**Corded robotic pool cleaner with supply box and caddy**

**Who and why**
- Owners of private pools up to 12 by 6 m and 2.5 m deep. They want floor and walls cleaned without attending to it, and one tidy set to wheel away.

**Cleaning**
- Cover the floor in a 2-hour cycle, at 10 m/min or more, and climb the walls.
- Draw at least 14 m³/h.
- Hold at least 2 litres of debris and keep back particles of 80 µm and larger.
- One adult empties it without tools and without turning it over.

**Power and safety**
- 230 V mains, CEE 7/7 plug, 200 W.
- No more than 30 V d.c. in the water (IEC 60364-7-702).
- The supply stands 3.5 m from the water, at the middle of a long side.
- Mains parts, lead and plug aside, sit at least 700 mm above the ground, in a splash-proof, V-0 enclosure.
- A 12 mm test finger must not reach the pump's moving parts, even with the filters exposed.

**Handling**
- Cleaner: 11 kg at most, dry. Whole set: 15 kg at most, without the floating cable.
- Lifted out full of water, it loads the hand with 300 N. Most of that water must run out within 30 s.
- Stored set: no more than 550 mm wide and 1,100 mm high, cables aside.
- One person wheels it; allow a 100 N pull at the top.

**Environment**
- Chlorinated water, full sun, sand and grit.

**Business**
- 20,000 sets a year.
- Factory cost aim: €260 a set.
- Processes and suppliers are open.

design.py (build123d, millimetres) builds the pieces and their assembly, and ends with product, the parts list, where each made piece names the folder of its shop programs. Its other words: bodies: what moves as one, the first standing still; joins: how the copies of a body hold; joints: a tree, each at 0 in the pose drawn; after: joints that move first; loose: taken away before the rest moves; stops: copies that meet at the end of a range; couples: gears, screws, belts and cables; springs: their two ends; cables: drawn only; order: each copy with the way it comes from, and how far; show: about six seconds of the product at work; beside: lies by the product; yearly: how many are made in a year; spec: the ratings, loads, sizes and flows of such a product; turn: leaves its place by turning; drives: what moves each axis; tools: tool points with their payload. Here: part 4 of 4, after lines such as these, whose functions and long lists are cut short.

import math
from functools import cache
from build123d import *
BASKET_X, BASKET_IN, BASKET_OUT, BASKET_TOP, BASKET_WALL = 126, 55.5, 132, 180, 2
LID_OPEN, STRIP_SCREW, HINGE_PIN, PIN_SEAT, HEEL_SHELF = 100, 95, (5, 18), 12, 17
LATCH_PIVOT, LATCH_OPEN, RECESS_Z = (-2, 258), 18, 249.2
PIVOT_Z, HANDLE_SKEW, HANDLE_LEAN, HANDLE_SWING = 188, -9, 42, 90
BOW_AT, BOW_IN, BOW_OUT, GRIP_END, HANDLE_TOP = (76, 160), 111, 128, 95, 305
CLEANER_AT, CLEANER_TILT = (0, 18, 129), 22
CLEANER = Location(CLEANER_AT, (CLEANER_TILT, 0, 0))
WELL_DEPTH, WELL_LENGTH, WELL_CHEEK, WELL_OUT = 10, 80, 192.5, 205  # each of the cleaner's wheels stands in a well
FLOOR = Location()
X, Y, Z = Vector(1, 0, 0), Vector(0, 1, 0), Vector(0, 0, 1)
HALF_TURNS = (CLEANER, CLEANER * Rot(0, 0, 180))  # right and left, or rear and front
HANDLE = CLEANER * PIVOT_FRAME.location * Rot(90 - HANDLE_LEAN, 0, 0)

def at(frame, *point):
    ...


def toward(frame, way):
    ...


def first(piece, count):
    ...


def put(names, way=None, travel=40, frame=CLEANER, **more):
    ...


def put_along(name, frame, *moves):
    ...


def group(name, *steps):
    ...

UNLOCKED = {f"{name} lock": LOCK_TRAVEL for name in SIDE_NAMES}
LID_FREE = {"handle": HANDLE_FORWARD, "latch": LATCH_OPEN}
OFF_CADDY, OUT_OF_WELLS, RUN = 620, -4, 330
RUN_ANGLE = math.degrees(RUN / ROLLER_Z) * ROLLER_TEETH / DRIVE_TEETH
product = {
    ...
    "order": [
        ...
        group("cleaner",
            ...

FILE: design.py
              *[step for n in (1, 2) for step in (
                  group(f"filter {n}", put(f"Filter basket-{n}"), put(f"Sump screen-{n}", -Z, 70), put(f"Inlet flap-{n}", Z, 110), put_along(f"Filter panel-{2 * n - 1}", HALF_TURNS[n - 1], 6 * Y, 90 * Z),
                        group(f"filter frame {n}", put(f"Filter frame-{n}"), put(f"Filter panel-{2 * n}", -Z, 20)), put(f"@filter frame {n}", Z, 20)),
                  put(f"@filter {n}", Z, 170))],
              group("lid", put("Lid-1"), put("Centre panel-1", Z, 20), put(first("Panel screw", 4), -Z, 100)),
              put_along("@lid", CLEANER, 90 * Z, -350 * Y), put("Hinge pin-1", X, 20), put("Hinge pin-2", -X, 20), put(first("Latch spring", 2), Z, 30),
              put("Latch-1", Z, 60, turn={"at": at(CLEANER, 0, *LATCH_PIVOT), "axis": toward(CLEANER, -X), "angle": 8}), put("Grille-1", Z, 30), put(first("Grille screw", 2), Z, 20)),
        put_along("@cleaner", FLOOR, (WELL_DEPTH + 1) * Z, -450 * Y), put("Mains plug-1", Z, 40, FLOOR),
    ],
    "show": [
        {"move": UNLOCKED, "seconds": 0.2},
        {"move": {"handle": HANDLE_LEAN}, "seconds": 0.3},
        {"move": {**dict.fromkeys(UNLOCKED, 0), "carry.turn": OUT_OF_WELLS}, "seconds": 0.3},
        {"move": {"carry.slide": OFF_CADDY}, "seconds": 0.6},
        {"move": {"carry.turn": CLEANER_TILT, "switch": 90}, "seconds": 0.5},
        {"move": {"carry.slide": OFF_CADDY + RUN, "drive": RUN_ANGLE, "pump": 3000}, "seconds": 1.8, "steady": True},
        {"move": {"carry.slide": OFF_CADDY, "drive": 0, "pump": 6000}, "seconds": 1.8, "steady": True},
        {"move": {**UNLOCKED, "switch": 0}, "seconds": 0.2},
        {"move": LID_FREE, "seconds": 0.7},
        {"move": {"lid": LID_OPEN}, "seconds": 0.7},
        {"move": {"front filter": BASKET_TOP}, "seconds": 0.6},
    ],
    "beside": ["Mains plug-1"],
    "spec": {
        "grams": 13500, "volts": 230, "watts": 200,
        "loads": [{"on": "Handle half-1", "newtons": 300, "way": toward(HANDLE, Y), "at": at(HANDLE, 0, BOW_AT[1] + BOW_IN, 2)}],  # lifted out full of water
    },
}
